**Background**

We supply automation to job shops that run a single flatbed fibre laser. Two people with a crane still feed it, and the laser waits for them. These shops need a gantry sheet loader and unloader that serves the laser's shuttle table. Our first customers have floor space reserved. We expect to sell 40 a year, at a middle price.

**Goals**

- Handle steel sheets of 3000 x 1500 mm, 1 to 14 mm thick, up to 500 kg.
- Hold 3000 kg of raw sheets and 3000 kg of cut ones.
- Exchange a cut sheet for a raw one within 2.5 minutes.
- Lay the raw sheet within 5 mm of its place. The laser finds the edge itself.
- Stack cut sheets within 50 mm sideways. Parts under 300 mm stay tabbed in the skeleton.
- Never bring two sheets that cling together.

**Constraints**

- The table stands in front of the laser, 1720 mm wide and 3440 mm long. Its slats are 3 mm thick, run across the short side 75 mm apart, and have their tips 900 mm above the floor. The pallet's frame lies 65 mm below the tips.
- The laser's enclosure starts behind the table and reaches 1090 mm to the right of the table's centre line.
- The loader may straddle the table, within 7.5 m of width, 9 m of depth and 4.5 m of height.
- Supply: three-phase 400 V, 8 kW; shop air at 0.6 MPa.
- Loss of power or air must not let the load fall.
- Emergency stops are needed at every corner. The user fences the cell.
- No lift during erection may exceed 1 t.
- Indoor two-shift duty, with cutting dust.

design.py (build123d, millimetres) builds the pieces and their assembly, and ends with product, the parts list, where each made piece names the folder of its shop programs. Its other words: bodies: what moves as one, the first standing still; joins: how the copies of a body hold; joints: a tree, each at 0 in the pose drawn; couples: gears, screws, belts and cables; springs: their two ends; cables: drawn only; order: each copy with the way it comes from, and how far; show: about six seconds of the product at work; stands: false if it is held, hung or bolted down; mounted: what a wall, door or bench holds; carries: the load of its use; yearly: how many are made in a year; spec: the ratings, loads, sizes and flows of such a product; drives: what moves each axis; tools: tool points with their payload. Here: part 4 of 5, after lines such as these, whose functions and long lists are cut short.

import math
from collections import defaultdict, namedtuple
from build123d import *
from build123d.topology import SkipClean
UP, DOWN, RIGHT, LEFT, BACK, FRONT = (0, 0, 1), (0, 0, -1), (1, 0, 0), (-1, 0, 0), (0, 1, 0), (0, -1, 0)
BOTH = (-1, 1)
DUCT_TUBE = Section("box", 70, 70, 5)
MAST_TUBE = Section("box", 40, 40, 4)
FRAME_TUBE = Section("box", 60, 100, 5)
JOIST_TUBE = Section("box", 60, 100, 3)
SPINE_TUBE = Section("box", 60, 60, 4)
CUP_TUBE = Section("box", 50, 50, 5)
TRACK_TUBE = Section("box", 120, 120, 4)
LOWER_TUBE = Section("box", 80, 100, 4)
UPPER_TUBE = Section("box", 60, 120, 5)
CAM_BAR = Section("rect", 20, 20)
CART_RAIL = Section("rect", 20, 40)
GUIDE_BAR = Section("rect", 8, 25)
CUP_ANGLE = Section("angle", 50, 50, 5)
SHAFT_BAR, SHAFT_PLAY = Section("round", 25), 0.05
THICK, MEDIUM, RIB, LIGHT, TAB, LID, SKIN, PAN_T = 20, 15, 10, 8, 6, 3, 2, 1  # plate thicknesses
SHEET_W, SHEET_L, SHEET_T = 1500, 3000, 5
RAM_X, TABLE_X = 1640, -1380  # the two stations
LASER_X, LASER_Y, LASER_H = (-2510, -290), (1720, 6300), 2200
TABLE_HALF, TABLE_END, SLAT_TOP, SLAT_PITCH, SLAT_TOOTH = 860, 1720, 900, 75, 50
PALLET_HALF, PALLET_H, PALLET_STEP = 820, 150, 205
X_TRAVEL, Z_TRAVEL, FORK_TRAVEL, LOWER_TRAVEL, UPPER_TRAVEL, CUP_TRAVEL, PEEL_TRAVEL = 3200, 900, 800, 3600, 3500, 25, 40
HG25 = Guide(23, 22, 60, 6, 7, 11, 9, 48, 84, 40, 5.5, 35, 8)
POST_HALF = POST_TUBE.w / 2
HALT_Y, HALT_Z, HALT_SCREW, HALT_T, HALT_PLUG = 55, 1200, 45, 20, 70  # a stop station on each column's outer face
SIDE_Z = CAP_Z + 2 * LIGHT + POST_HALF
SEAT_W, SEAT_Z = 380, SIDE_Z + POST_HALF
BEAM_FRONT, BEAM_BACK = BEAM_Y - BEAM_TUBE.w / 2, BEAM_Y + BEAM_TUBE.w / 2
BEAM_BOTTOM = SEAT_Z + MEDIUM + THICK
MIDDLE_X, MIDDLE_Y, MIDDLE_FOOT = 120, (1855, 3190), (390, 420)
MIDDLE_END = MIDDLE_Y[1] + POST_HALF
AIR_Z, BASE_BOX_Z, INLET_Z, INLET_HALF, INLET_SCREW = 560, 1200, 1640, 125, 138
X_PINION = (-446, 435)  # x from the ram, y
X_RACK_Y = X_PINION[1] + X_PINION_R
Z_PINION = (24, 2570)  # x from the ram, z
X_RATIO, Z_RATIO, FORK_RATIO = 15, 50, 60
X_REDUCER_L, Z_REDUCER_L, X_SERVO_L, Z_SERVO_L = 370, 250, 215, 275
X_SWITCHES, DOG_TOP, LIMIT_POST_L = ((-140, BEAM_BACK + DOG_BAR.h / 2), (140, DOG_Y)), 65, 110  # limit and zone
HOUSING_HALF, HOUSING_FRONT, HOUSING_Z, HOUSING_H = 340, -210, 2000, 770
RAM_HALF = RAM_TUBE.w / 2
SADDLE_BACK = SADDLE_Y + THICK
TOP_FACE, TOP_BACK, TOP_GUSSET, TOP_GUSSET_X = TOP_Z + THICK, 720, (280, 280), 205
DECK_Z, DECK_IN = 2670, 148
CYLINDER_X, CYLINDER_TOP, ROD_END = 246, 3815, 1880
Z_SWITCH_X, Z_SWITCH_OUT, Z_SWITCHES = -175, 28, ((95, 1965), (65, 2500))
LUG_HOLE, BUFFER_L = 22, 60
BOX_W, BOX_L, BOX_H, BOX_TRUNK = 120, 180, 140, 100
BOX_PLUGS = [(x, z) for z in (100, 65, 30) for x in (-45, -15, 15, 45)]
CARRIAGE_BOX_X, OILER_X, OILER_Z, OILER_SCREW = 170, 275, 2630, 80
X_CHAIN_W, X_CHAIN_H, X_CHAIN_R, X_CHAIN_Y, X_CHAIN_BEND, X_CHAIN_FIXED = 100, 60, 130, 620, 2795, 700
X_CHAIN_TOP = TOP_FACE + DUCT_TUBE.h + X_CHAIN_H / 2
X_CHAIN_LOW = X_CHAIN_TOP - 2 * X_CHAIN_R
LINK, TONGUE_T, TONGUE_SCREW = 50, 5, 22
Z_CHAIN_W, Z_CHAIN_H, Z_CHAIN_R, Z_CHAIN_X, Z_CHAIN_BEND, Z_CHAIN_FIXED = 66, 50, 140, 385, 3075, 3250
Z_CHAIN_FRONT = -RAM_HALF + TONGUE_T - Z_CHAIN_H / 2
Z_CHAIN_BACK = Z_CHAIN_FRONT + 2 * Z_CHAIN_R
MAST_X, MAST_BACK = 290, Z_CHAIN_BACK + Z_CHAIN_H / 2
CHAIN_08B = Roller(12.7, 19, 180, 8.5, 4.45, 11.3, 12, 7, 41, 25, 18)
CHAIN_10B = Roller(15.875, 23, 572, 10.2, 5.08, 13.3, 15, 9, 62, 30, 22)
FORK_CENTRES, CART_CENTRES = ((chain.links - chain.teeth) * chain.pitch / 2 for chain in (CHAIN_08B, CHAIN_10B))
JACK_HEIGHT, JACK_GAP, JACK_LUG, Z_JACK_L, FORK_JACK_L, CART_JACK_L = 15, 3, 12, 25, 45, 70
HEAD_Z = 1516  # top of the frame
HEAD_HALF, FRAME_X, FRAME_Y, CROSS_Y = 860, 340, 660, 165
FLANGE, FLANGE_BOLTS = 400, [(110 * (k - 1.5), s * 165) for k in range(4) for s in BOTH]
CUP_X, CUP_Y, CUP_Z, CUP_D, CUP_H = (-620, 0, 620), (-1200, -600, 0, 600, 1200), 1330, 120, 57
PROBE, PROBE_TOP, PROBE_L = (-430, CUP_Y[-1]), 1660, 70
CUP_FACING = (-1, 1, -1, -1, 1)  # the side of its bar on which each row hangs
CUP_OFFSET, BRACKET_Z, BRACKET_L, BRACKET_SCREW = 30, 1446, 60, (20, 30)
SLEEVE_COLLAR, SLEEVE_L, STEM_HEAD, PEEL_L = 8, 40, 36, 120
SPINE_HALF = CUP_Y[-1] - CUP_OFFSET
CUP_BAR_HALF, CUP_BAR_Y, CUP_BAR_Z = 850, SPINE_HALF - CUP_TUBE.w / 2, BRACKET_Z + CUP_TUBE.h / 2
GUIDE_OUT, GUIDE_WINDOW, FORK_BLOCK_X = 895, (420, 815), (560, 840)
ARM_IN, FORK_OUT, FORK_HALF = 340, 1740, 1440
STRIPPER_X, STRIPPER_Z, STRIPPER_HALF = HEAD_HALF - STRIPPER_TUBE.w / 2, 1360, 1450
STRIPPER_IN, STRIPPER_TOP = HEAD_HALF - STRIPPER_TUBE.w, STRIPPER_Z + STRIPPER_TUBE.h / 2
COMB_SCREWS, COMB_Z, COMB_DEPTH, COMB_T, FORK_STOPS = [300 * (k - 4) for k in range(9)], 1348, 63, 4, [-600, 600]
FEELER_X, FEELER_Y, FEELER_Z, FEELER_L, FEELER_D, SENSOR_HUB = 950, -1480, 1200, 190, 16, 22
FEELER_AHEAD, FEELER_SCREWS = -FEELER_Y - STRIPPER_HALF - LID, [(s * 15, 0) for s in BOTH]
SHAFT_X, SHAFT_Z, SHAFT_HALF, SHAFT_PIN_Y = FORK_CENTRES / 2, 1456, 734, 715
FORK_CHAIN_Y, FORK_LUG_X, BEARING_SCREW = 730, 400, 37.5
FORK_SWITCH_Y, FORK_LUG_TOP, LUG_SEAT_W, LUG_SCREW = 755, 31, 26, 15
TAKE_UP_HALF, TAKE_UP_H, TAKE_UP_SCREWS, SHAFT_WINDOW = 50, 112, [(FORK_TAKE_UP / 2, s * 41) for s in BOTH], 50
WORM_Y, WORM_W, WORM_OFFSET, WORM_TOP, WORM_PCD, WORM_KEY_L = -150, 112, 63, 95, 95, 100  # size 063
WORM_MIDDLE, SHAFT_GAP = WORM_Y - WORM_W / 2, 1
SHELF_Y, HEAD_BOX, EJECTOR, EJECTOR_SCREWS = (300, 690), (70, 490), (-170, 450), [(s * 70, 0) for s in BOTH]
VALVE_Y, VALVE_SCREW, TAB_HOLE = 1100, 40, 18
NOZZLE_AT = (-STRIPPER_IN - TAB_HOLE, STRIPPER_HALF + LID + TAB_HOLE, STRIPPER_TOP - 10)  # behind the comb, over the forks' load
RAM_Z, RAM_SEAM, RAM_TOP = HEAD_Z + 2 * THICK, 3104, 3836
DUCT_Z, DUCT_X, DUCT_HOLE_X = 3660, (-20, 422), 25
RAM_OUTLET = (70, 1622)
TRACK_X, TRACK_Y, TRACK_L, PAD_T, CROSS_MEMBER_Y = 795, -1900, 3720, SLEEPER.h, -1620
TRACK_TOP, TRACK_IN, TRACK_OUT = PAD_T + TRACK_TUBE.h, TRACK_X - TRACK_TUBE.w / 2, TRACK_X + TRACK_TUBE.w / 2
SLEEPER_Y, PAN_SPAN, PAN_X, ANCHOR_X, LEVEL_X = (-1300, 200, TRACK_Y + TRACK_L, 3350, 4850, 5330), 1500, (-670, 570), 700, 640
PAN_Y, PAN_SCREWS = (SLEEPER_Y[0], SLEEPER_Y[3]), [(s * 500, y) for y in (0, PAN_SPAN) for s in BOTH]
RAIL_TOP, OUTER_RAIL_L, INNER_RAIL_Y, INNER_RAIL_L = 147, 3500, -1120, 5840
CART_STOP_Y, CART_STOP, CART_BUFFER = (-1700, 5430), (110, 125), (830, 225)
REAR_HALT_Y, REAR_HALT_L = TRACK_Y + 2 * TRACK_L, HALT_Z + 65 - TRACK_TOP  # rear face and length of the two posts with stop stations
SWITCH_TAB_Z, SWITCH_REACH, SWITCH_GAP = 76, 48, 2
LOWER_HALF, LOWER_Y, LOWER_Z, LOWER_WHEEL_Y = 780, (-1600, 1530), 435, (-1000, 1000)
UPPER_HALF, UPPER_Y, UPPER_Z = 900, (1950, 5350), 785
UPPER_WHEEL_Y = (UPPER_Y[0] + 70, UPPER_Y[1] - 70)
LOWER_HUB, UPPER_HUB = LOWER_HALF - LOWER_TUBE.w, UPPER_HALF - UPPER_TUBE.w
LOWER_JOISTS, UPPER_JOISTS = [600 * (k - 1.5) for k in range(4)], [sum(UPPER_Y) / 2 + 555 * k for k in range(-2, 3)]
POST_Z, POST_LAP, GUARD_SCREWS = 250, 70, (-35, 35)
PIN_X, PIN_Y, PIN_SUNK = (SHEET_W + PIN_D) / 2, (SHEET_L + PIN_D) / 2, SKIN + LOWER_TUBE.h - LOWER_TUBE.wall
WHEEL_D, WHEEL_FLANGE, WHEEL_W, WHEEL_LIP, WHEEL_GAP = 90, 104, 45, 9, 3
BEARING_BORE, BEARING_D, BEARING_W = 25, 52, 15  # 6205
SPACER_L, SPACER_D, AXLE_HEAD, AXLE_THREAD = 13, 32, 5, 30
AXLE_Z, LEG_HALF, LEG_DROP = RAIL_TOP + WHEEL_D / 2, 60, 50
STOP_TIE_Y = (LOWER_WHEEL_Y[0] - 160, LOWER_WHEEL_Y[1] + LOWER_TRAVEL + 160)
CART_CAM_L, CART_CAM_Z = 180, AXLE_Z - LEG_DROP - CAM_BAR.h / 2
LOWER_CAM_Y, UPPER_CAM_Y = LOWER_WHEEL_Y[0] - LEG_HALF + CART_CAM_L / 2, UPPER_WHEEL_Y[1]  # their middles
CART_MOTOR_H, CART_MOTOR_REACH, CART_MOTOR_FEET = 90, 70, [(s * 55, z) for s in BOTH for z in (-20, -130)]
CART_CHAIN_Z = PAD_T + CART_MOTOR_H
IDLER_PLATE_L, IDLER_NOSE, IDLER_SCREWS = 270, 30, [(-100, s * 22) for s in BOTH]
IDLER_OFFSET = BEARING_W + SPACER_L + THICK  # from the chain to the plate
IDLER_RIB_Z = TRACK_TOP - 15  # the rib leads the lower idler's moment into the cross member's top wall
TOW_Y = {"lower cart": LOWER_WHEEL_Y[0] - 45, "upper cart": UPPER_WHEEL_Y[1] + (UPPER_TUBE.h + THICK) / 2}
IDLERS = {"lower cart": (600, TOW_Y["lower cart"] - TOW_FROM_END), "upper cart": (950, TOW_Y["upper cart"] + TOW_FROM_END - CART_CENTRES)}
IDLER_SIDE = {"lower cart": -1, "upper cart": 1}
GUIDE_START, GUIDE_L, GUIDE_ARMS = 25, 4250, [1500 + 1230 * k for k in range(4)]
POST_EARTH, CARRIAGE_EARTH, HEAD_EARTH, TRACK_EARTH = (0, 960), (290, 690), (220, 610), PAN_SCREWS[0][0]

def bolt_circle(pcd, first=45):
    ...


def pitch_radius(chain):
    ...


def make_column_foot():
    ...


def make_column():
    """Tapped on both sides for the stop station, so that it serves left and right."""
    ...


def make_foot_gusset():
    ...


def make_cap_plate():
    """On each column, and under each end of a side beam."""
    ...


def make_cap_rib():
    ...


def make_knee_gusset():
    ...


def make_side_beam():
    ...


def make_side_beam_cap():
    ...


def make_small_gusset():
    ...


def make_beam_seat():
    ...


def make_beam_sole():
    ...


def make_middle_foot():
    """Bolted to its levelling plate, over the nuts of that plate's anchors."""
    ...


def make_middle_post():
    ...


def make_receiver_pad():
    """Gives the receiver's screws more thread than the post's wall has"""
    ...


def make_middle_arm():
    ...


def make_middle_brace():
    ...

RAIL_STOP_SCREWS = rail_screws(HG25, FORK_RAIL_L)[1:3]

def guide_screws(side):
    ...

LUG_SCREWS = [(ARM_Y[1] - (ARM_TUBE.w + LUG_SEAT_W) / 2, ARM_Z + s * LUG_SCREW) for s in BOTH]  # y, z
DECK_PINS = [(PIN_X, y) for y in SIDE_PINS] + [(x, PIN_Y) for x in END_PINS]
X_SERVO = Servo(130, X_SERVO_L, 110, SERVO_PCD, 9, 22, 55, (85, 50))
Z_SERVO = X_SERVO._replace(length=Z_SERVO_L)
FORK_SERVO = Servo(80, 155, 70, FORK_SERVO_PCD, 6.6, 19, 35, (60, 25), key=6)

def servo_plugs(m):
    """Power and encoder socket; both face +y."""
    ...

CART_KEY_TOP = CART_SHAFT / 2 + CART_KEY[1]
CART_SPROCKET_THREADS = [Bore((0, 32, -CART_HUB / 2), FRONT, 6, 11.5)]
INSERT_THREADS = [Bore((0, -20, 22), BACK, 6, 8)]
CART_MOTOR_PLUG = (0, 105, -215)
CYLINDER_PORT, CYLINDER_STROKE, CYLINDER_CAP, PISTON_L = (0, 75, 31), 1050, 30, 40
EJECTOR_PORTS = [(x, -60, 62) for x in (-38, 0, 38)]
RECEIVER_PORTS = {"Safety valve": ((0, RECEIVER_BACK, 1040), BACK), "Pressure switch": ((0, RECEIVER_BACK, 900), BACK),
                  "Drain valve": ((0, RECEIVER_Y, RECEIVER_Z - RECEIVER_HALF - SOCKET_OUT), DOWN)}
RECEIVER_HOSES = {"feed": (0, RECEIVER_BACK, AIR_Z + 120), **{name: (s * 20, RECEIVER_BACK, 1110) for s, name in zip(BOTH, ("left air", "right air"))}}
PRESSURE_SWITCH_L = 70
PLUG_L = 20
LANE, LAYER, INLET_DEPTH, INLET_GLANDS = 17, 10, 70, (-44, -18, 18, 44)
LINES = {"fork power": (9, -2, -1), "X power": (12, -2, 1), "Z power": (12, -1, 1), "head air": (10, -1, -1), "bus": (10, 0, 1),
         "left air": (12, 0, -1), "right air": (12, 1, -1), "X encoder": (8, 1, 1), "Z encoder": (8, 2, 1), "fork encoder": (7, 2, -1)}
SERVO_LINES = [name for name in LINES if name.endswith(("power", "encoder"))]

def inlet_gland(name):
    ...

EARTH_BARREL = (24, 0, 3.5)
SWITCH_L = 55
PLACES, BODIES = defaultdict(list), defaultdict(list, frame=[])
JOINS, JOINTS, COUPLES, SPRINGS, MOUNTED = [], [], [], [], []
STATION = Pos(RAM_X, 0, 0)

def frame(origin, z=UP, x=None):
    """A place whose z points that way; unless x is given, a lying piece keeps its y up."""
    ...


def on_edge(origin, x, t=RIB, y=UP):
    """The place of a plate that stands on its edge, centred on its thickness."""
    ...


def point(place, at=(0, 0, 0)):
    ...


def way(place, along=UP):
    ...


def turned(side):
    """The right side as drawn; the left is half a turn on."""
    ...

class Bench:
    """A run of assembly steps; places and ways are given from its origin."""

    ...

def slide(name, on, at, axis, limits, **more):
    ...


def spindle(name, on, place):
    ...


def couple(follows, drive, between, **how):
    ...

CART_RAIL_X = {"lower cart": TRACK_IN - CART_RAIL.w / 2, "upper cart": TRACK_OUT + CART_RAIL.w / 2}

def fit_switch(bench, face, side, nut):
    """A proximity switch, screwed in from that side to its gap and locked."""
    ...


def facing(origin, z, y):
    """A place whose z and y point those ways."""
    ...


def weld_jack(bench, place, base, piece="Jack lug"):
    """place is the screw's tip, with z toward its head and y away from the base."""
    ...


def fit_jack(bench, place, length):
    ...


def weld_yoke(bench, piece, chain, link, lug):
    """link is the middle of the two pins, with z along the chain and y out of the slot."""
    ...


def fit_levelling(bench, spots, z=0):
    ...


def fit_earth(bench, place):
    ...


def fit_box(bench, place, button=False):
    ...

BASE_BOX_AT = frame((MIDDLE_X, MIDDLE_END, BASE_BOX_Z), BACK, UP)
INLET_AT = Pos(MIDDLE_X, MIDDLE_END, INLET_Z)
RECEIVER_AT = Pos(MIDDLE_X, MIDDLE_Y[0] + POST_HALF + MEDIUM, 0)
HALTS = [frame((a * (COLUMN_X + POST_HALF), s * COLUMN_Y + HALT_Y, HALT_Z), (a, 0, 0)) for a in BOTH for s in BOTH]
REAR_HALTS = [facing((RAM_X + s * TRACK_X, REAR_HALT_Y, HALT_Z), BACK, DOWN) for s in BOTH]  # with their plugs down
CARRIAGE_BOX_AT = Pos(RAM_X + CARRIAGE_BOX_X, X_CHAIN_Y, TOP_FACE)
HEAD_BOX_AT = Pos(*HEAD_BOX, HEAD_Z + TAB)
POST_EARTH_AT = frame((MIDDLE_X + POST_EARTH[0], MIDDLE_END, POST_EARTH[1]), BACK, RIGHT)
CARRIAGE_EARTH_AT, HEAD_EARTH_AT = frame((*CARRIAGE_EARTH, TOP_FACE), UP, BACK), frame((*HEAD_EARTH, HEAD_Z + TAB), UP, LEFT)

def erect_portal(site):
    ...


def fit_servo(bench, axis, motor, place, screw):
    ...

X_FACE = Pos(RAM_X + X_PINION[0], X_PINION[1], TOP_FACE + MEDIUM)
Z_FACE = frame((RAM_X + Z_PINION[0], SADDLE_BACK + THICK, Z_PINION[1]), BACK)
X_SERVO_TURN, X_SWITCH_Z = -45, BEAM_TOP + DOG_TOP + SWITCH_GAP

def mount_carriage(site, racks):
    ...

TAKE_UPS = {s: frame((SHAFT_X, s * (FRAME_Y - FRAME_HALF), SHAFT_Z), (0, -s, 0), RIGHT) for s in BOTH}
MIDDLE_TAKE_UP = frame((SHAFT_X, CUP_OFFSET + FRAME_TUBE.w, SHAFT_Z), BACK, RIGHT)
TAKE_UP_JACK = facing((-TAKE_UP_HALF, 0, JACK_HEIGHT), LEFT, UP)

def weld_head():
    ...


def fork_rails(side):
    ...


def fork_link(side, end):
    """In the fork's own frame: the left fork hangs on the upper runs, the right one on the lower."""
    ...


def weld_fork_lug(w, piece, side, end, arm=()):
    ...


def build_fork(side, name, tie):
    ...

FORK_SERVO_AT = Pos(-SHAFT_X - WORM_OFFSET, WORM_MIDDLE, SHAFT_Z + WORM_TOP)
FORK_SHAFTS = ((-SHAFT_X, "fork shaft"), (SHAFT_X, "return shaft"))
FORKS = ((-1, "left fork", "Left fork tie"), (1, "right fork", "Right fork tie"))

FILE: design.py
def fit_fork_drive(b):
    box = Pos(-SHAFT_X, WORM_Y, SHAFT_Z)
    _, wheel, worm = b.unit([("Worm reducer case", box, None), ("Worm wheel", box, "fork shaft"), ("Worm", FORK_SERVO_AT, "fork rotor")], UP, 250)
    b.screws("Screw M8x20", [(x - SHAFT_X, WORM_Y + RIB, SHAFT_Z + z) for x, z in bolt_circle(WORM_PCD)], BACK)
    b.one("Long key", frame((-SHAFT_X, WORM_MIDDLE, SHAFT_Z), BACK), FRONT, body="fork shaft")
    fit_servo(b, "Fork", FORK_SERVO, FORK_SERVO_AT, "Screw M6x20")
    take_ups = [*TAKE_UPS.values(), MIDDLE_TAKE_UP]
    for place in take_ups:
        b.one("Take-up plate", place * Pos(0, 0, RIB), way(place), 60)
        for piece, z in (("Washer M8", 2 * RIB), ("Screw M8x20", 2 * RIB + 1.6)):
            b.screws(piece, [point(place, (x, y, z)) for x, y in TAKE_UP_SCREWS], way(place))
    for place in TAKE_UPS.values():
        fit_jack(b, place * TAKE_UP_JACK, FORK_JACK_L)
    fixed = [frame(point(place, (-FORK_CENTRES, 0, RIB)), way(place)) for place in TAKE_UPS.values()]
    sliding = [frame(point(place, (0, 0, 2 * RIB)), way(place)) for place in take_ups]
    for (x, body), seats, shafts in zip(FORK_SHAFTS, (fixed, sliding), (("Front drive shaft", "Rear drive shaft"), ("Fork shaft",))):
        for seat in seats:
            b.unit([("Flange bearing", seat, None), ("Bearing insert", seat, body)], way(seat), 60)
            b.screws("Screw M8x16", [point(seat, (k * BEARING_SCREW, 0, 8)) for k in BOTH], way(seat))
        for s, piece in zip(BOTH, shafts):
            b.one(piece, frame((x, s * SHAFT_HALF, SHAFT_Z), (0, -s, 0)), (0, s, 0), 2 * SHAFT_HALF + SPINE_HALF, body=body)
        b.screws("Set screw M6x8", [point(seat, (0, -SHAFT_BAR.w / 2 - 8, INSERT_THREADS[0].at[2])) for seat in seats], DOWN, body=body)
        spindle(body, "ram", STATION * seats[0])
    for side, name, tie in FORKS:
        b.many("Fork block", [turned(side) * rail * Pos(0, 0, x - ARM_IN) for rail in fork_rails(side) for x in FORK_BLOCK_X], DOWN, 60)
        b.screws("Screw M6x16", [(side * x, y, HEAD_Z + RIB) for x, y in guide_screws(side)])  # tightened once the fork runs
        b.add(name, build_fork(side, name, tie), (side, 0, 0), 700)
        for s, rail in zip(BOTH, fork_rails(side)):
            place = turned(side) * rail
            b.one("Rail stop", place, (0, side * s, 0), 80, body=name)
            b.screws("Screw M6x35", [point(place, (0, HG25.h + TAB, z)) for z in RAIL_STOP_SCREWS], UP, 70, name)
    turn = math.degrees(1 / pitch_radius(CHAIN_08B))
    for s, end in zip(BOTH, ("front", "rear")):
        weld_fork_lug(lug := Bench("right fork", STATION), "Lower chain lug", 1, s)
        b.add(f"{end} lower chain lug", lug, DOWN, 150)
        b.screws("Screw M10x35", [(FORK_LUG_X - THICK / 2, s * y, z) for y, z in LUG_SCREWS], LEFT, body="right fork")
        wheels = []
        for x, body in FORK_SHAFTS:
            wheels.append(b.one("Fork sprocket", frame((x, s * FORK_CHAIN_Y, SHAFT_Z), (0, s, 0)), body=body))
            b.detour((0, s * 29, 0), (0, 0, -300))
            b.one("Dowel 8x40", Pos(x, s * SHAFT_PIN_Y, SHAFT_Z - 20), DOWN, 60, wheels[-1], "press", body)
        chain = b.chain("Fork chain", frame((0, s * FORK_CHAIN_Y, SHAFT_Z), FRONT))
        left, right = (b.chain("Fork tow link", turned(side) * fork_link(side, side * s), "opened", name) for side, name, _ in FORKS)
        couple("fork shaft", "left fork", [wheels[0], left], belt=chain, ratio=turn)
        couple("right fork", "fork shaft", [right, wheels[0]], belt=chain, ratio=1 / turn)
    couple("return shaft", "fork shaft", wheels[::-1], belt=chain)
    couple("fork rotor", "fork shaft", [worm, wheel], ratio=FORK_RATIO, unit=True)


PEEL_CUP = (CUP_X[0], CUP_Y[-1])
SPRUNG_CUPS = {f"cup {k + 1}": at for k, at in enumerate((x, y) for y in CUP_Y for x in CUP_X if (x, y) != PEEL_CUP)}


def fit_cups(b):
    across, up = BRACKET_SCREW
    for s, end in zip(BOTH, ("front", "rear")):
        w = Bench("ram", STATION)
        bar = w.one("End cup bar", place := frame((s * CUP_BAR_HALF, s * CUP_BAR_Y, CUP_BAR_Z), (-s, 0, 0)))
        w.caps("Cup bar cap", bar, place, 2 * CUP_BAR_HALF)
        b.add(f"{end} cup bar", w, (0, s, 0), 500)
        b.screws("Screw M10x20", [(k * FRAME_X, s * CUP_BAR_Y, HEAD_Z - THICK - CUP_TUBE.wall) for k in BOTH], DOWN, 80)
    for y, f in zip(CUP_Y, CUP_FACING):
        row = CUP_X + PROBE[:1] * (y == PROBE[1])
        b.many("Cup bracket", [on_edge((x, y - f * CUP_OFFSET, BRACKET_Z), (0, f, 0), BRACKET_L) for x in row], DOWN, 300)
        b.screws("Screw M5x12", [(x + s * across, y - f * (CUP_OFFSET - CUP_ANGLE.wall), BRACKET_Z + up) for x in row for s in BOTH], (0, f, 0), 70)
    b.unit([("Probe body", Pos(*PROBE, BRACKET_Z), None), ("Probe rod", Pos(*PROBE, BRACKET_Z), "probe")], UP, 300)
    b.screws("Thin nut M20", [(*PROBE, BRACKET_Z)], DOWN, 200)
    slide("probe", "ram", [RAM_X + PROBE[0], PROBE[1], BRACKET_Z], UP, [0, CUP_TRAVEL], holds_by="load")
    for body, (x, y) in SPRUNG_CUPS.items():
        b.unit([("Cup sleeve", Pos(x, y, BRACKET_Z), None), ("Cup stem", Pos(x, y, BRACKET_Z), body)], DOWN, 300)
        b.screws("Thin nut M20", [(x, y, BRACKET_Z + CUP_ANGLE.wall)], UP, 90)
        spring = b.one("Cup spring", Pos(x, y, CUP_Z + CUP_H), DOWN, 200)
        b.one("Suction cup", Pos(x, y, CUP_Z), DOWN, body=body)
        slide(body, "ram", [RAM_X + x, y, BRACKET_Z], UP, [0, CUP_TRAVEL])
        SPRINGS.append({"copy": spring, "from": ["ram", [RAM_X + x, y, BRACKET_Z - SLEEVE_COLLAR]], "to": [body, [RAM_X + x, y, CUP_Z + CUP_H]]})
    b.unit([("Peel cylinder", Pos(*PEEL_CUP, BRACKET_Z), None), ("Peel rod", Pos(*PEEL_CUP, BRACKET_Z), "peel")], UP, 300)
    b.screws("Thin nut M20", [(*PEEL_CUP, BRACKET_Z)], DOWN, 200)
    b.one("Suction cup", Pos(*PEEL_CUP, CUP_Z), DOWN, body="peel")
    slide("peel", "ram", [RAM_X + PEEL_CUP[0], PEEL_CUP[1], BRACKET_Z], UP, [0, PEEL_TRAVEL])


FORK_SWITCHES = [(s * FORK_LUG_X, FORK_SWITCH_Y, SHAFT_Z + FORK_LUG_TOP + SWITCH_GAP) for s in BOTH]


def build_head():
    b = Bench("ram", STATION)
    b.add("head weldment", weld_head())
    for k, s in enumerate(BOTH):
        # The rivet nuts are drawn without the collar that setting raises behind the wall
        out, inward, face = (s, 0, 0), (-s, 0, 0), s * (STRIPPER_IN - COMB_T)
        b.many("Rivet nut", [frame((s * STRIPPER_IN, y, COMB_Z), out) for y in COMB_SCREWS], inward, 30, f"Stripper beam-{k + 1}", "crimp")
        b.many("Rivet nut", [frame((s * HEAD_HALF, y, STRIPPER_Z), inward) for y in FORK_STOPS], out, 30, f"Stripper beam-{k + 1}", "crimp")
        b.one("Stripper comb", frame((face, 0, COMB_Z), out), DOWN)
        b.screws("Button screw M6x16", [(face, y, COMB_Z) for y in COMB_SCREWS], inward)
        b.screws("Fork stop", [(s * HEAD_HALF, y, STRIPPER_Z) for y in FORK_STOPS], out)
    fit_fork_drive(b)
    fit_cups(b)
    b.many("Feeler bracket", [frame((s * STRIPPER_X, FEELER_Y, STRIPPER_Z), UP, (s, 0, 0)) for s in BOTH], UP, 50)
    b.screws("Brass screw M8x20", [(s * STRIPPER_X + x, FEELER_Y + y, STRIPPER_Z + RIB) for s in BOTH for x, y in FEELER_SCREWS])
    b.many("Feeler rod", [Pos(s * FEELER_X, FEELER_Y, FEELER_Z + FEELER_L) for s in BOTH], DOWN, 120)
    b.screws("Knurled nut", [(s * FEELER_X, FEELER_Y, STRIPPER_Z + THICK / 2) for s in BOTH])
    # The sensor heads and the nozzle are aimed on their threads, and then locked by a nut
    b.many("Nut M16", [Pos(s * FEELER_X, FEELER_Y, FEELER_Z + SENSOR_HUB) for s in BOTH], DOWN)
    b.many("Beam sensor", [Pos(s * FEELER_X, FEELER_Y, FEELER_Z) for s in BOTH], DOWN)
    b.one("Air nozzle", Pos(*NOZZLE_AT), DOWN)
    b.screws("Lock nut M12", [(*NOZZLE_AT[:2], NOZZLE_AT[2] + TAB)])
    for face in FORK_SWITCHES:
        fit_switch(b, face, UP, HEAD_Z + RIB - face[2])
    b.one("Ejector block", Pos(*EJECTOR, HEAD_Z + TAB))
    b.screws("Screw M5x16", [(EJECTOR[0] + x, EJECTOR[1] + y, HEAD_Z + TAB + 10) for x, y in EJECTOR_SCREWS])
    b.one("Peel valve", Pos(-FRAME_X, VALVE_Y, HEAD_Z + SPINE_TUBE.h))
    b.screws("Screw M4x16", [(-FRAME_X, VALVE_Y + s * VALVE_SCREW, HEAD_Z + SPINE_TUBE.h + 10) for s in BOTH])
    fit_box(b, HEAD_BOX_AT)
    fit_earth(b, HEAD_EARTH_AT)
    return b


SWITCH_Z = CART_CAM_Z - CAM_BAR.h / 2 - SWITCH_GAP
CART_ENDS = [(-TRACK_IN, 1, LOWER_CAM_Y + travel) for travel in (0, LOWER_TRAVEL)] + [(-TRACK_OUT, -1, UPPER_CAM_Y - travel) for travel in (UPPER_TRAVEL, 0)]
CART_SWITCHES = [(face, side, y + s * (CART_CAM_L / 2 - 10)) for face, side, y in CART_ENDS for s in BOTH]  # face of the beam, side, y
# On each idler plate's inner face, with x along the chain and z toward it
IDLER_PLATES = {cart: frame((x + IDLER_SIDE[cart] * IDLER_OFFSET, y, CART_CHAIN_Z), (-IDLER_SIDE[cart], 0, 0), BACK) for cart, (x, y) in IDLERS.items()}
IDLER_JACK = facing((IDLER_NOSE, 0, JACK_HEIGHT), RIGHT, UP)
CART_LINKS = {cart: facing((x, TOW_Y[cart], CART_CHAIN_Z + pitch_radius(CHAIN_10B)), BACK, DOWN) for cart, (x, _) in IDLERS.items()}
CART_MOTORS = {cart: frame((x - CART_MOTOR_REACH, y + CART_CENTRES, CART_CHAIN_Z), RIGHT) for cart, (x, y) in IDLERS.items()}
TRACK_EARTH_AT = frame((TRACK_EARTH, SLEEPER_Y[-1], PAD_T), UP, BACK)


def weld_track():
    b = Bench("frame", STATION)
    z, rail_z, seam = TRACK_TOP - TRACK_TUBE.h / 2, RAIL_TOP - CART_RAIL.h / 2, TRACK_Y + TRACK_L
    front = b.one("Cross member", frame((-TRACK_IN, CROSS_MEMBER_Y - TRACK_TUBE.w / 2, z), RIGHT))
    beams, rails = {s: [] for s in BOTH}, {}
    for s in BOTH:
        for k, end in enumerate(BOTH):
            beams[s].append(beam := b.one("Track beam", place := frame((s * TRACK_X, TRACK_Y + k * TRACK_L, z), BACK), to=beams[s] or front))
            b.caps("Track cap", beam, place, TRACK_L, [end])
            stop = b.one("Cart stop", on_edge((s * TRACK_X, CART_STOP_Y[k] + end * MEDIUM / 2, TRACK_TOP), (s, 0, 0), MEDIUM), to=beam)
            b.many("Small gusset", [on_edge((s * TRACK_X + a * 45, CART_STOP_Y[k] + end * MEDIUM, TRACK_TOP), (0, end, 0)) for a in BOTH], to=(stop, beam))
        rails["lower cart", s] = b.one("Inner rail", frame((s * CART_RAIL_X["lower cart"], INNER_RAIL_Y, rail_z), BACK), to=beams[s])
        first = b.one("Outer rail", place := frame((s * CART_RAIL_X["upper cart"], CROSS_MEMBER_Y, rail_z), BACK), to=beams[s])
        rails["upper cart", s] = b.one("Outer rail", place * Pos(0, 0, OUTER_RAIL_L), to=(first, beams[s][1]))
        post = b.one("Halt post", place := Pos(s * TRACK_X, REAR_HALT_Y - CUP_TUBE.h / 2, TRACK_TOP), to=beams[s][1])
        b.caps("Halt post cap", post, place, REAR_HALT_L, [1])
        b.one("Track shoe", Pos(s * TRACK_X, TRACK_Y + TRACK_TUBE.w / 2, 0), DOWN, to=beams[s][0])
    sleepers = [b.one("Sleeper", frame((-TRACK_OUT, y, PAD_T / 2), RIGHT), DOWN, to=[beams[s][y > seam] for s in BOTH]) for y in SLEEPER_Y]
    MOUNTED.extend(sleepers)
    arms = [b.one("Guide arm", frame((TRACK_X, y, PAD_T / 2), RIGHT), DOWN, to=beams[1][y > seam]) for y in GUIDE_ARMS]
    for y in STOP_TIE_Y:
        tie = b.one("Stop tie", frame((-TRACK_IN, y, TRACK_TOP - MAST_TUBE.h / 2), RIGHT), to=[beams[s][y > seam] for s in BOTH])
        b.many("Track buffer lug", [on_edge((s * LOWER_BUFFER_X, y, TRACK_TOP), RIGHT, THICK) for s in BOTH], to=tie)
    for x, side, y in CART_SWITCHES:
        b.one("Cart switch tab", frame((x, y, SWITCH_TAB_Z), UP, (side, 0, 0)), (side, 0, 0), to=beams[-1][y > seam])
    stub = b.one("Idler stub", frame((TRACK_OUT, IDLERS["upper cart"][1] - IDLER_PLATE_L + FRAME_TUBE.h / 2, z + 2), RIGHT, UP), RIGHT, to=beams[1][0])
    for (cart, (x, y)), holder, bearers in zip(IDLERS.items(), (front, stub), (sleepers[:3], arms)):
        bracket = b.one("Idler plate", IDLER_PLATES[cart] * Pos(0, 0, -THICK), to=holder)
        weld_jack(b, IDLER_PLATES[cart] * IDLER_JACK, bracket, "Track jack lug")
        if holder == front:
            b.one("Idler rib", on_edge((x - IDLER_OFFSET, CROSS_MEMBER_Y, IDLER_RIB_Z), RIGHT, y=BACK), to=(bracket, front))
        b.one("Chain guide", frame((x, y + GUIDE_START, PAD_T + GUIDE_BAR.h / 2), BACK), UP, 40, bearers)
        MOUNTED.append(b.one(f"{cart.split()[0].title()} motor plate", Pos(*point(CART_MOTORS[cart])[:2], 0), DOWN, to=beams[1][1]))
    return b, rails


LOWER_BUFFER_X = LOWER_HUB - THICK

def fit_wheels(b, cart, half, places, rails):
    for s, hand in zip(BOTH, ("left", "right")):
        for y, end in zip(places, ("front", "rear")):
            name, out, inward = f"{cart} {hand} {end} wheel", (s, 0, 0), (-s, 0, 0)
            hub, w = frame((s * half, y, AXLE_Z), out), Bench(cart, STATION)
            wheel = w.one("Cart wheel", hub * Pos(0, 0, WHEEL_GAP), body=name)
            for k in (1, 0):
                seat = hub * Pos(0, 0, SPACER_L + k * BEARING_W)
                ring, _ = w.unit([("Bearing outer ring", seat, name), ("Bearing inner ring", seat, None)], inward, 60)
                JOINS.append([ring, wheel, "press"])
            w.one("Circlip", hub * Pos(0, 0, SPACER_L - 2), inward, 30, wheel, "snap", name)
            w.one("Wheel axle", hub * Pos(0, 0, SPACER_L + 2 * BEARING_W), out)
            w.one("Wheel spacer", hub, inward)
            b.add(name, w, out, 80)
            b.screws("Washer M20", [(s * (half - THICK), y, AXLE_Z)], inward)
            b.screws("Locking nut M20", [(s * (half - THICK - 3), y, AXLE_Z)], inward)
            spindle(name, cart, STATION * hub * Pos(0, 0, SPACER_L + BEARING_W))
            couple(name, cart, [wheel, rails[cart, s]], friction=True)


def weld_deck(w, level, tube, hub, ends, top, bays, last):
    """Two capped side tubes with joists between them, flush under the deck."""
    sides = []
    rear, section = last
    joists = [w.one(rear, frame((-hub, ends[1] - section.w / 2, top - section.h / 2), RIGHT))]
    for s in BOTH:
        sides.append(w.one(f"{level} side tube", place := frame((s * (hub + tube.w / 2), ends[0] + LID, top - tube.h / 2), BACK), to=joists))
        w.caps(f"{level} tube cap", sides[-1], place, ends[1] - ends[0] - 2 * LID)
    return sides, joists + w.many(f"{level} joist", [frame((-hub, y, top - JOIST_TUBE.h / 2), RIGHT) for y in (ends[0] + JOIST_TUBE.w / 2, *bays)], to=sides)


def weld_tow(w, cart, holder):
    lug = w.one(f"{cart.split()[0].title()} tow lug", on_edge((IDLERS[cart][0], TOW_Y[cart], CART_CHAIN_Z), RIGHT, THICK), DOWN, 300, holder)
    weld_yoke(w, "Cart chain yoke", CHAIN_10B, CART_LINKS[cart], lug)


def weld_cam(w, x, y, holder):
    w.one("Cart cam", frame((x, y - CART_CAM_L / 2, CART_CAM_Z), BACK), DOWN, to=holder)


def build_lower_cart(rails):
    w, b = Bench("lower cart", STATION), Bench("lower cart", STATION)
    sides, joists = weld_deck(w, "Lower", LOWER_TUBE, LOWER_HUB, LOWER_Y, LOWER_Z - SKIN, LOWER_JOISTS, ("Lower pin tube", LOWER_TUBE))
    left, right = (w.many("Lower leg", [frame((s * LOWER_HUB, y, AXLE_Z), (-s, 0, 0)) for y in LOWER_WHEEL_Y], DOWN, to=tube) for s, tube in zip(BOTH, sides))
    w.one("Lower deck", Pos(0, 0, LOWER_Z - SKIN), to=sides + joists)
    weld_cam(w, THICK / 2 - LOWER_HUB, LOWER_CAM_Y, left[0])
    weld_tow(w, "lower cart", right[0])
    b.add("lower cart weldment", w)
    fit_wheels(b, "lower cart", LOWER_HUB, LOWER_WHEEL_Y, rails)
    b.screws("Locating pin", [(x, y, LOWER_Z - PIN_SUNK) for x, y in DECK_PINS], UP, 130)
    b.screws("Locking nut M10", [(x, y, LOWER_Z - SKIN - LOWER_TUBE.h) for x, y in DECK_PINS], DOWN)
    return b


def build_upper_cart(rails):
    w, b = Bench("upper cart", STATION), Bench("upper cart", STATION)
    sides, joists = weld_deck(w, "Upper", UPPER_TUBE, UPPER_HUB, UPPER_Y, UPPER_Z - LID, UPPER_JOISTS, ("Upper joist", JOIST_TUBE))
    for s, tube in zip(BOTH, sides):
        for y in UPPER_WHEEL_Y:
            post = w.one("Upper post", Pos(s * (UPPER_HUB + UPPER_TUBE.w / 2), y, POST_Z) * turned(s), DOWN, to=tube)
            w.one("Upper leg", frame((s * UPPER_HUB, y, AXLE_Z), (-s, 0, 0)), DOWN, to=post)
    w.one("Upper deck", Pos(0, UPPER_Y[0], UPPER_Z - LID), to=sides + joists)
    weld_tow(w, "upper cart", post)
    b.add("upper cart weldment", w)
    fit_wheels(b, "upper cart", UPPER_HUB, UPPER_WHEEL_Y, rails)
    guards, cammed = [frame((s * UPPER_HALF, y, AXLE_Z), (s, 0, 0)) for s in BOTH for y in UPPER_WHEEL_Y], Bench("upper cart", STATION)
    weld_cam(cammed, -UPPER_HALF - RIB / 2, UPPER_CAM_Y, cammed.one("Wheel guard", guards.pop(1)))
    b.add("left rear guard", cammed, DOWN, 200)
    b.many("Wheel guard", guards, DOWN, 200)
    for s in BOTH:
        b.screws("Screw M5x16", [(s * (UPPER_HALF + RIB), y + a, POST_Z + POST_LAP / 2) for y in UPPER_WHEEL_Y for a in GUARD_SCREWS], (s, 0, 0))
    return b


def fit_cart_drive(b, cart):
    bracket, motor, drive, idler = IDLER_PLATES[cart], CART_MOTORS[cart], f"{cart} drive", f"{cart} idler"
    m = Bench("frame", STATION)
    m.unit([("Cart gear motor", motor, None), ("Cart motor shaft", motor, drive)], UP, 0)
    sprocket = m.one("Cart sprocket", seat := motor * Pos(0, 0, CART_MOTOR_REACH), RIGHT, 80, body=drive)
    m.screws("Set screw M6x8", [point(seat, (0, CART_KEY_TOP + 8, CART_SPROCKET_THREADS[0].at[2]))], body=drive)
    b.add(drive, m)
    b.screws("Screw M8x25", [point(motor, (a, 15 - CART_MOTOR_H, z)) for a, z in CART_MOTOR_FEET], UP, 160)
    # The idler runs on a wheel's axle, in a slide that a jack screw pushes away from the motor
    t = Bench("frame", STATION * bracket)
    t.one("Idler slide", Pos())
    t.one("Wheel spacer", Pos(0, 0, THICK))
    _, loose = t.unit([("Idler bearing", Pos(0, 0, THICK + SPACER_L), None), ("Idler sprocket", Pos(0, 0, IDLER_OFFSET), idler)], UP, 60)
    t.one("Wheel axle", Pos(0, 0, IDLER_OFFSET + BEARING_W))
    t.screws("Washer M20", [(0, 0, 0)], DOWN)
    t.screws("Locking nut M20", [(0, 0, -3)], DOWN)
    b.add(idler, t)
    b.detour(way(bracket, (0, 0, 32)), (0, 0, 200))
    for piece, z in (("Washer M12", -THICK), ("Screw M12x40", -THICK - 2.5)):
        b.screws(piece, [point(bracket, (x, y, z)) for x, y in IDLER_SCREWS], way(bracket, DOWN))
    fit_jack(b, bracket * IDLER_JACK, CART_JACK_L)
    spindle(drive, "frame", STATION * motor * Pos(0, 0, -20))
    spindle(idler, "frame", STATION * bracket * Pos(0, 0, IDLER_OFFSET))
    return sprocket, loose


def build_station():
    b = Bench("frame", STATION)
    track, rails = weld_track()
    b.add("track weldment", track)
    for start, out in zip(PAN_Y, (400, -600)):
        b.one("Floor pan", Pos(0, start, PAD_T))
        b.detour((0, 0, 10), (0, out, 0), (20, 0, 0), (0, 0, 200))
        b.screws("Screw M5x10", [(x, start + y, PAD_T + PAN_T) for x, y in PAN_SCREWS])
    fit_levelling(b, [(s * LEVEL_X, y) for y in SLEEPER_Y for s in BOTH])
    fit_earth(b, TRACK_EARTH_AT)
    wheels = {cart: fit_cart_drive(b, cart) for cart in IDLERS}
    for k, end in enumerate(BOTH):
        b.screws("Buffer", [(s * CART_BUFFER[0], CART_STOP_Y[k], CART_BUFFER[1]) for s in BOTH], (0, -end, 0))
        b.screws("Buffer", [(s * LOWER_BUFFER_X, STOP_TIE_Y[k] - end * THICK / 2, TRACK_TOP + LUG_HOLE) for s in BOTH], (0, -end, 0))
    for x, side, y in CART_SWITCHES:
        b.one("Proximity switch", frame((x + side * SWITCH_REACH, y, SWITCH_Z), DOWN))
        b.screws("Lock nut M12", [(x + side * SWITCH_REACH, y, SWITCH_TAB_Z + TAB)])
    for (cart, (x, y)), build in zip(IDLERS.items(), (build_lower_cart, build_upper_cart)):
        sprocket, loose = wheels[cart]
        b.add(cart, build(rails), UP, 800)
        chain = b.chain("Cart chain", frame((x, y + CART_CENTRES / 2, CART_CHAIN_Z), (-IDLER_SIDE[cart], 0, 0)))
        link = b.chain("Cart tow link", CART_LINKS[cart], "opened", cart)
        couple(f"{cart} drive", cart, [sprocket, link], belt=chain, ratio=-math.degrees(1 / pitch_radius(CHAIN_10B)))
        couple(f"{cart} idler", f"{cart} drive", [loose, sprocket], belt=chain)
    return b


def set_laser(site):
    MOUNTED.append(site.one("Laser enclosure", Pos(TABLE_X, LASER_Y[0], 0)))
    MOUNTED.append(stand := site.one("Shuttle stand", Pos(TABLE_X, 0, 0), FRONT, 300))
    for drop in (PALLET_STEP, 0):
        site.one("Shuttle pallet", Pos(TABLE_X, 0, SLAT_TOP - PALLET_H - drop), FRONT, 2 * TABLE_END, stand, "rests")


SITE = Bench("frame")
set_laser(SITE)
SITE.add("cart station", build_station())
mount_carriage(SITE, erect_portal(SITE))
SITE.add("head", build_head(), DOWN, 400)
for row in (FLANGE_BOLTS[::2], FLANGE_BOLTS[1::2]):
    SITE.bolts("Bolt M16x40", [(RAM_X + x, y, RAM_Z) for x, y in row], UP, 300, "ram")
SITE.one("Sheet", Pos(RAM_X, 0, LOWER_Z), FRONT, SHEET_L + 600, body="sheet")
PICK = CUP_Z - LOWER_Z - SHEET_T
slide("sheet", "peel", [RAM_X, 0, LOWER_Z], UP, [0, PICK], loose=True)


# Cables and hoses
# Their ties, the chains' dividers, the hose tees and the wires inside the boxes are left out
CABLES = []
POWER, SIGNAL, HOSE, EARTH = "black rubber", "dark grey plastic", "blue plastic", "#7fa82a plastic"


def lead(d, finish, body, corners, radii=None, bodies=None):
    """A line through corners, each rounded off; radii names the wider bends, and bodies those corners that ride on another body."""
    corners, through = [Vector(*c) for c in corners], []
    ways = [(b - a).normalized() for a, b in zip(corners, corners[1:])]
    for k, at in enumerate(corners):
        before, after = ways[max(k - 1, 0)], ways[min(k, len(ways) - 1)]
        reach = (radii or {}).get(k, 3.2 * d) * math.tan(math.radians(before.get_angle(after)) / 2)
        for spot, along in [(at - before * reach, before), (at + after * reach, after)] if reach > 0.1 else [(at, after)]:
            if not through or math.dist(through[-1][1], spot) > 1:
                through.append([(bodies or {}).get(k, body), [round(v, 1) for v in spot], [round(v, 3) for v in along]])
    CABLES.append({"d": d, "finish": finish, "through": through})


def from_plug(box, k, reach):
    x, z = BOX_PLUGS[k]
    return [point(box, (x, BOX_L / 2 + PLUG_L + out, z)) for out in (0, reach)]


def trunk_sockets(box):
    return point(box, (BOX_W / 2 + PLUG_L, 0, BOX_TRUNK)), point(box, (0, -BOX_L / 2 - PLUG_L, BOX_TRUNK))


def at_station(*corners):
    return [(RAM_X + x, y, z) for x, y, z in corners]


X_SERVO_AT, Z_SERVO_AT = X_FACE * Pos(0, 0, X_REDUCER_L) * Rot(0, 0, X_SERVO_TURN), Z_FACE * Pos(0, 0, Z_REDUCER_L)
OVER_SADDLE = HOUSING_Z + HOUSING_H + 12
Z_LANES = {"fork power": (6, -6), "head air": (-6, -6), "fork encoder": (6, 6), "bus": (-6, 6)}


def source(name):
    """From a line's gland, socket or port to where it rises onto the middle arm."""
    if name in SERVO_LINES:
        return [point(INLET_AT, inlet_gland(name))]
    if name == "bus":
        x, y, z = trunk_sockets(BASE_BOX_AT)[0]
        return [(x, y, z), (x, y, z + 40), (x - 85, MIDDLE_END + 20, z + 190)]
    if name == "head air":
        x, y = MIDDLE_X - POST_HALF - 20, MIDDLE_END + 110
        return [(MIDDLE_X - 10, MIDDLE_END + 64, AIR_Z), (MIDDLE_X - 10, y, AIR_Z), (x, y, AIR_Z), (x, MIDDLE_Y[1], AIR_Z + 300)]
    side = -1 if name == "left air" else 1
    x, y, z = point(RECEIVER_AT, RECEIVER_HOSES[name])
    return [(x, y, z), (x, y + 50, z), (x, y + 50, z + 500), (MIDDLE_X + side * (POST_HALF + 12), y + 50, SIDE_Z - POST_HALF - 30)]


def through_x_chain(name):
    """Corners along the middle arm and through the X chain; the last two ride on the carriage."""
    _, lane, level = LINES[name]
    start, a, h = source(name), LANE * lane, LAYER * level
    x, y, _ = start[-1]
    on_arm, low, turn = SEAT_Z + 18 + h, X_CHAIN_LOW + h, X_CHAIN_BEND + X_CHAIN_R - h
    return [*start, (x, y, on_arm + 20), (MIDDLE_X + a, y - 300, on_arm), (MIDDLE_X + a, 1250, on_arm), (MIDDLE_X + a, 900, low), (MIDDLE_X + a, X_CHAIN_Y + a, low),
            (turn, X_CHAIN_Y + a, low), (turn, X_CHAIN_Y + a, X_CHAIN_TOP - h), (X_CHAIN_BEND - LINK, X_CHAIN_Y + a, X_CHAIN_TOP - h)]


def through_z_chain(name):
    """Corners up the mast, which ride on the carriage, and those through the Z chain, the chain arm and the ram."""
    a, b = Z_LANES[name]
    over, low, duct, (x, z) = Z_CHAIN_FIXED + 110 - a, Z_CHAIN_BEND - Z_CHAIN_R + b, -RAM_HALF - DUCT_TUBE.w / 2 + 3 + b, RAM_OUTLET
    back, front, behind = Z_CHAIN_BACK - b, Z_CHAIN_FRONT + b, MAST_BACK + 20 - b
    mast = at_station((MAST_X - a, behind, OVER_SADDLE + 90), (MAST_X - a, behind, over), (Z_CHAIN_X + a, back, over), (Z_CHAIN_X + a, back, Z_CHAIN_FIXED))
    return mast, at_station((Z_CHAIN_X + a, back, low), (Z_CHAIN_X + a, front, low), (Z_CHAIN_X + a, front, DUCT_Z - 110), (Z_CHAIN_X + a, duct, DUCT_Z + a),
                            (DUCT_HOLE_X + b, duct, DUCT_Z + a), (DUCT_HOLE_X + b, a, DUCT_Z + a), (x + b, a, z + a), (x + b, 240 + b, z + a))


def sink(name):
    """The last corners of a line, up to its motor's socket or its port."""
    k = name.endswith("encoder")
    if name.startswith("X"):
        socket = X_SERVO_AT * Pos(*servo_plugs(X_SERVO)[k])
        x, y, z = point(socket, (0, 45 + 45 * k, 0))
        return [(x, y, 2690 + 16 * k), (x, y, z), point(socket)]
    if name.startswith("Z"):
        x, y, z = point(Z_SERVO_AT, servo_plugs(Z_SERVO)[k])
        return [(x, y, 2730), (x, y, z)]
    if name.startswith("fork"):
        x, y, z = point(STATION * FORK_SERVO_AT, servo_plugs(FORK_SERVO)[k])
        return [(x, 240, RAM_OUTLET[1] + 12 * k), (x, y + 60, z), (x, y, z)]
    if name == "head air":
        x, y, z = (at + port for at, port in zip((*EJECTOR, HEAD_Z + TAB), EJECTOR_PORTS[1]))
        return at_station((-40, 330, z + 30), (-40, y + 170, z), (x, y + 170, z), (x, y + 120, z))
    x, port, z = CYLINDER_X * (-1 if name == "left air" else 1), CYLINDER_PORT[1], DECK_Z + CYLINDER_PORT[2]
    return at_station((x, 400, OVER_SADDLE + 10), (x, port + 45, OVER_SADDLE + 10), (x, port + 45, z), (x, port, z))


def lay_trunk(name, d, finish, frame_corners, carriage_corners, ram_corners=()):
    """One unbroken line over the bodies that it passes, with each chain's radius at its turn."""
    first, second = len(frame_corners), len(frame_corners) + len(carriage_corners)
    corners = [*frame_corners, *carriage_corners, *ram_corners]
    radii = {k: X_CHAIN_R - LAYER * LINES[name][2] for k in (first - 1, first) if first}
    radii |= {k: Z_CHAIN_R - Z_LANES[name][1] for k in (second, second + 1) if ram_corners}
    lead(d, finish, "frame", corners, radii, {k: "carriage" if k < second else "ram" for k in range(first, len(corners))})


def lay_trunks():
    """Servo leads and hoses run unbroken to their motors and ports; only 24 V and the fieldbus pass through the junction boxes."""
    for name, (d, _, level) in LINES.items():
        finish = POWER if name.endswith("power") else HOSE if name.endswith("air") else SIGNAL
        *fixed, turn, (x, y, z) = through_x_chain(name)
        riding, rise = [turn, (x, y, z)], RAM_X + MAST_X - LAYER * level
        if name == "bus":
            (inlet, outlet), (_, head) = trunk_sockets(CARRIAGE_BOX_AT), trunk_sockets(STATION * HEAD_BOX_AT)
            lay_trunk(name, d, finish, fixed, [*riding, inlet])
            mast, ram = through_z_chain(name)
            lay_trunk(name, d, finish, [], [outlet, *at_station((CARRIAGE_BOX_X, 440, outlet[2]), (CARRIAGE_BOX_X, 440, 2740)), *mast], [*ram, head])
        elif name in Z_LANES:
            mast, ram = through_z_chain(name)
            lay_trunk(name, d, finish, fixed, [*riding, (rise, y, z), (rise, y, OVER_SADDLE + 30), *mast], [*ram, *sink(name)])
        else:
            end = sink(name)
            lay_trunk(name, d, finish, fixed, [*riding, (rise, y, z), (rise, y, end[0][2]), *end])


def wire_carriage():
    def run(k, d, finish, reach, *corners):
        start = from_plug(CARRIAGE_BOX_AT, k, reach)
        lead(d, finish, "carriage", [*start, (corners[0][0], start[1][1], corners[0][2]), *corners])

    over = OVER_SADDLE
    for k, (y, z) in enumerate(Z_SWITCHES):
        plug, gap, above = Z_SWITCH_X + Z_SWITCH_OUT - SWITCH_L, 8 - DECK_IN + 8 * k, z + 100
        run(8 + k, 5, SIGNAL, 110 + 10 * k, *at_station((gap, 600, 2520), (gap, 260, over), (gap, 175, over), (gap, 175, above),
                                                        (plug - 25, 175, above), (plug - 25, y, above), (plug - 25, y, z), (plug, y, z)))
    for k, (x, y) in enumerate(X_SWITCHES):
        top, lane = X_SWITCH_Z + SWITCH_L, min(x, 98)
        run(10 + k, 5, SIGNAL, 130 + 10 * k, *at_station((lane, y + 95, top + 20), (x, y, top + 20), (x, y, top)))
    run(6, 5, EARTH, 55, point(STATION * CARRIAGE_EARTH_AT, EARTH_BARREL))
    face, pump, floor = SADDLE_BACK + 74, OILER_Z - 40, TOP_FACE + 4
    run(7, 5, SIGNAL, 30, *at_station((OILER_X + 20, 500, pump + 30), (OILER_X + 20, face + 40, pump), (OILER_X + 20, face, pump)))
    for k, drip in enumerate(([(X_PINION[0], 585, floor + 24), (X_PINION[0], 585, TOP_FACE - 8), (X_PINION[0], X_RACK_Y + 5, TOP_FACE - 8)],
                              [(-70, 510, floor), (-70, 260, floor), (-70, 260, over), (Z_PINION[0], 178, over), (Z_PINION[0], 160, Z_PINION[1] + 40)])):
        x, (_, y, _) = OILER_X - 15 * k, drip[0]
        lead(4, HOSE, "carriage", at_station((x, face, pump), (x, 400, pump), (x, 400, floor), (x, 520 - 10 * k, floor), (90, 520 - 10 * k, floor), (60, y, floor), *drip))


def wire_head():
    box, high = STATION * HEAD_BOX_AT, HEAD_Z + SPINE_TUBE.h + 10

    def run(k, d, finish, reach, *corners):
        start, corners = from_plug(box, k, reach), at_station(*corners)
        lead(d, finish, "ram", [*start, (corners[0][0], start[1][1], corners[0][2]), *corners])

    for k, (x, y, z) in zip((4, 7), FORK_SWITCHES):
        run(k, 5, SIGNAL, 75, (x, y, high), (x, y, z + SWITCH_L))
    for k, s in zip((5, 6), BOTH):
        lane, z = s * (GUIDE_OUT - 12), HEAD_Z + RIB + 4
        run(k, 5, SIGNAL, 90, (s * 450, 650, high), (lane, 650, z), (lane, -1000, z), (s * STRIPPER_X, -1100, STRIPPER_TOP + 4), (s * STRIPPER_X, FEELER_Y - 40, STRIPPER_TOP + 4),
            (s * FEELER_X, FEELER_Y - 40, STRIPPER_Z), (s * FEELER_X, FEELER_Y - 40, FEELER_Z - 8), (s * FEELER_X, FEELER_Y - 12, FEELER_Z - 8))
    x, y, z = point(HEAD_EARTH_AT, EARTH_BARREL)
    lead(5, EARTH, "ram", [*from_plug(box, 11, 50), *at_station((x - 30, y, z), (x, y, z))])
    run(8, 5, SIGNAL, 140, (-250, 1280, HEAD_Z), (PROBE[0], 1280, HEAD_Z - 20), (PROBE[0], PROBE[1] + 14, HEAD_Z - 20))
    ports = [(EJECTOR[0] + x, EJECTOR[1] + y, HEAD_Z + TAB + z) for x, y, z in EJECTOR_PORTS]
    x, y, z = ports[2]
    run(3, 6, SIGNAL, 125, (x, y + 120, z))
    x, y, z = ports[0]
    valve, (cup_x, cup_y) = HEAD_Z + SPINE_TUBE.h + 25, PEEL_CUP
    for k, (d, finish) in zip(BOTH, ((6, HOSE), (4, SIGNAL))):
        lead(d, finish, "ram", at_station((x + 4 * k, y + 120, z), (x + 4 * k, VALVE_Y + 10 * k, valve), (25 - FRAME_X, VALVE_Y + 10 * k, valve)))
        port = BRACKET_Z + 80 + 25 * k
        lead(6, HOSE, "ram", at_station((-25 - FRAME_X, VALVE_Y + 10 * k, valve), (-430, VALVE_Y + 10 * k, valve), (cup_x + 80, cup_y, port), (cup_x + 18, cup_y, port)))
    lead(6, HOSE, "ram", at_station((-25 - FRAME_X, VALVE_Y - 20, valve), (NOZZLE_AT[0], VALVE_Y - 20, HEAD_Z), (*NOZZLE_AT[:2], HEAD_Z), (*NOZZLE_AT[:2], NOZZLE_AT[2] + 20)))
    # One vacuum line for each column of cups, with a drop to each stem
    level, stem = HEAD_Z + 24, BRACKET_Z + SLEEVE_L + STEM_HEAD
    cups = {at: body for body, at in SPRUNG_CUPS.items()} | {PEEL_CUP: "peel"}
    for (x, y, z), column, line in zip(ports, CUP_X, (-720, -280, 720)):
        lead(10, HOSE, "ram", at_station((line, CUP_Y[0], level), (line, CUP_Y[-1], level)))
        ahead = y - (50 if column else 90)
        lead(10, HOSE, "ram", at_station((x, y, z), (x, ahead, z), (line, ahead, z), (line, ahead, level)))
        side = math.copysign(1, line - column)
        for row in CUP_Y:
            head = stem + (PEEL_L + 2 - SLEEVE_L) * ((column, row) == PEEL_CUP)
            rise, under, top = column + side * 52, HEAD_Z - 30, head + 30
            drop = [(line, row, level)]
            if head > stem:
                drop += [(rise, row, level), (rise, row, top)]
            elif column == row == 0:  # passes under the head plate
                drop += [(line, row, under), (rise, row, under), (rise, row, top)]
            lead(8, HOSE, "ram", at_station(*drop, (column, row, top), (column, row, head)), bodies={len(drop) + k: cups[column, row] for k in (0, 1)})


def wire_station():
    """Down the rear post, back along the floor, in under the track's left beam, and forward over its sleepers."""
    def run(k, start, d, finish, lane, *corners):
        corners, z, apart = at_station(*corners), d / 2, 11 * k
        x, y = MIDDLE_X + POST_HALF + 6, MIDDLE_END - 40 - apart
        down = [(*start[-1][:2], BASE_BOX_Z - 150), (x, y, BASE_BOX_Z - 400), (x, y, 270 - apart), (x, MIDDLE_END + 130, 270 - apart)]
        lead(d, finish, "frame", [*start, *down, (x - apart, MIDDLE_END + 250, z), (x - apart, lane, z), (corners[0][0], lane, z), *corners])

    def from_gland(k):
        x, y, z = point(INLET_AT, (INLET_GLANDS[k], INLET_DEPTH / 2, -INLET_HALF - PLUG_L))
        beside, level = MIDDLE_X + POST_HALF + 30, z - 90 + 14 * k
        return [(x, y, z), (x, y, level), (beside, y, level), (beside, MIDDLE_END - 40 - 11 * k, level - 60)]

    crossing = SLEEPER_Y[-2] + 60
    for k, motor in enumerate(CART_MOTORS.values()):
        x, y, z = point(motor, CART_MOTOR_PLUG)
        lane = max(crossing, y + 340)
        run(k, from_gland(k), 10, POWER, lane + 80, (x, lane + 10, 19), (x, y + 150, 19), (x, y + 150, z + 45), (x, y, z + 45), (x, y, z))
    x, y, z = point(TRACK_EARTH_AT, EARTH_BARREL)
    run(2, from_gland(2), 5, EARTH, y + 100, (x, y, z))
    start, (x, y, z) = from_gland(3), point(POST_EARTH_AT, EARTH_BARREL)
    lead(5, EARTH, "frame", [*start, (*start[-1][:2], z + 80), (start[-1][0], y, z), (x, y, z)])
    for k, (face, side, y) in enumerate(CART_SWITCHES):  # each end's pair shares a plug
        x, lane = face + side * SWITCH_REACH, crossing + 120 + 8 * k
        along, onward = face + side * (8 + 6 * (k % 4)), math.copysign(1, y - lane)
        run(3 + k, from_plug(BASE_BOX_AT, 8 + k // 2, 25 + 7 * k), 5, SIGNAL, lane,
            (along, lane + 50 * onward, 17), (along, y - 50 * onward, 17), (x, y, 17), (x, y, SWITCH_Z - SWITCH_L))
    # To the rear stop stations; the right one's line rises inside the track, clear of the upper motor's plate
    _, y, z = point(REAR_HALTS[0], (0, HALT_PLUG, HALT_T / 2))
    inside, ahead = TRACK_IN - 15, SLEEPER_Y[-1] + 70
    right = [(inside, ahead, 100), (inside, y, 170), (TRACK_X, y, 260), (TRACK_X, y, z)]
    for k, (lane, corners) in enumerate(((ahead, right), (y, [(-TRACK_X, y, z)]))):
        plug, out = from_plug(BASE_BOX_AT, 4 + k, 90 + 12 * k)
        run(11 + k, [plug, out, (out[0], MIDDLE_END - 40 - 11 * (11 + k), out[2])], 6, SIGNAL, lane, *corners)


def wire_stop_stations():
    """Up each column and through its cap, along the side beam, behind the main beam and back along the middle arm."""
    for k, place in enumerate(HALTS):
        (x, y, z), plug = point(place, (0, HALT_PLUG, HALT_T / 2)), from_plug(BASE_BOX_AT, k, 50 - 8 * k)
        out, along, behind, beside = x + math.copysign(5, x), SIDE_Z + 8 * k, BEAM_BACK + 6 + 7 * k, MIDDLE_X + POST_HALF + 5
        lead(6, SIGNAL, "frame", [(x, y, z), (out, y, along), (out, behind, along), (out, behind, BEAM_BOTTOM + 30), (beside, behind, BEAM_BOTTOM + 30),
                                  (beside, behind, along), (beside, plug[1][1], along), (*plug[1][:2], BASE_BOX_Z + 150), *plug[::-1]])


def wire_base():
    """Air from the regulator to the receiver; its pressure switch and the stop button to the base box."""
    (_, tank, z), side = point(RECEIVER_AT, RECEIVER_HOSES["feed"]), POST_HALF + 30
    lead(14, HOSE, "frame", [(MIDDLE_X + x, y, high) for x, y, high in
                             ((54, MIDDLE_END + 50, AIR_Z), (side, MIDDLE_END + 50, AIR_Z), (side, tank + 400, AIR_Z), (0, tank + 150, z), (0, tank, z))])
    x, y, z = point(RECEIVER_AT * frame(*RECEIVER_PORTS["Pressure switch"]), (0, 0, PRESSURE_SWITCH_L))
    plug, (lane, behind, high) = from_plug(BASE_BOX_AT, 7, 90)
    lead(5, SIGNAL, "frame", [plug, (lane, behind, high), (lane, MIDDLE_END - 20, high), (MIDDLE_X + side, MIDDLE_Y[1] - POST_HALF, high), (x, y + 60, z), (x, y, z)])
    for s in BOTH:
        lead(3, SIGNAL, "frame", [point(BASE_BOX_AT, (s * 6, 0, depth)) for depth in (BOX_H - 36, 60)])


wire_base()
lay_trunks()
wire_carriage()
wire_head()
wire_station()
wire_stop_stations()


def placed(name, piece):
    return [place * piece for place in PLACES[name]]


if __name__ == "__main__":
    assembly = Compound(children=[
        *placed("Column foot", make_column_foot()),  # Column foot
        *placed("Column", make_column()),  # Column
        *placed("Foot gusset", make_foot_gusset()),  # Foot gusset
        *placed("Cap plate", make_cap_plate()),  # Cap plate
        *placed("Cap rib", make_cap_rib()),  # Cap rib
        *placed("Knee gusset", make_knee_gusset()),  # Knee gusset
        *placed("Side beam", make_side_beam()),  # Side beam
        *placed("Side beam cap", make_side_beam_cap()),  # Side beam cap
        *placed("Small gusset", make_small_gusset()),  # Small gusset
        *placed("Beam seat", make_beam_seat()),  # Beam seat
        *placed("Beam sole", make_beam_sole()),  # Beam sole
        *placed("Middle foot", make_middle_foot()),  # Middle foot

        *placed("Middle post", make_middle_post()),  # Middle post
        *placed("Receiver pad", make_receiver_pad()),  # Receiver pad
        *placed("Middle arm", make_middle_arm()),  # Middle arm
        *placed("Middle brace", make_middle_brace()),  # Middle brace
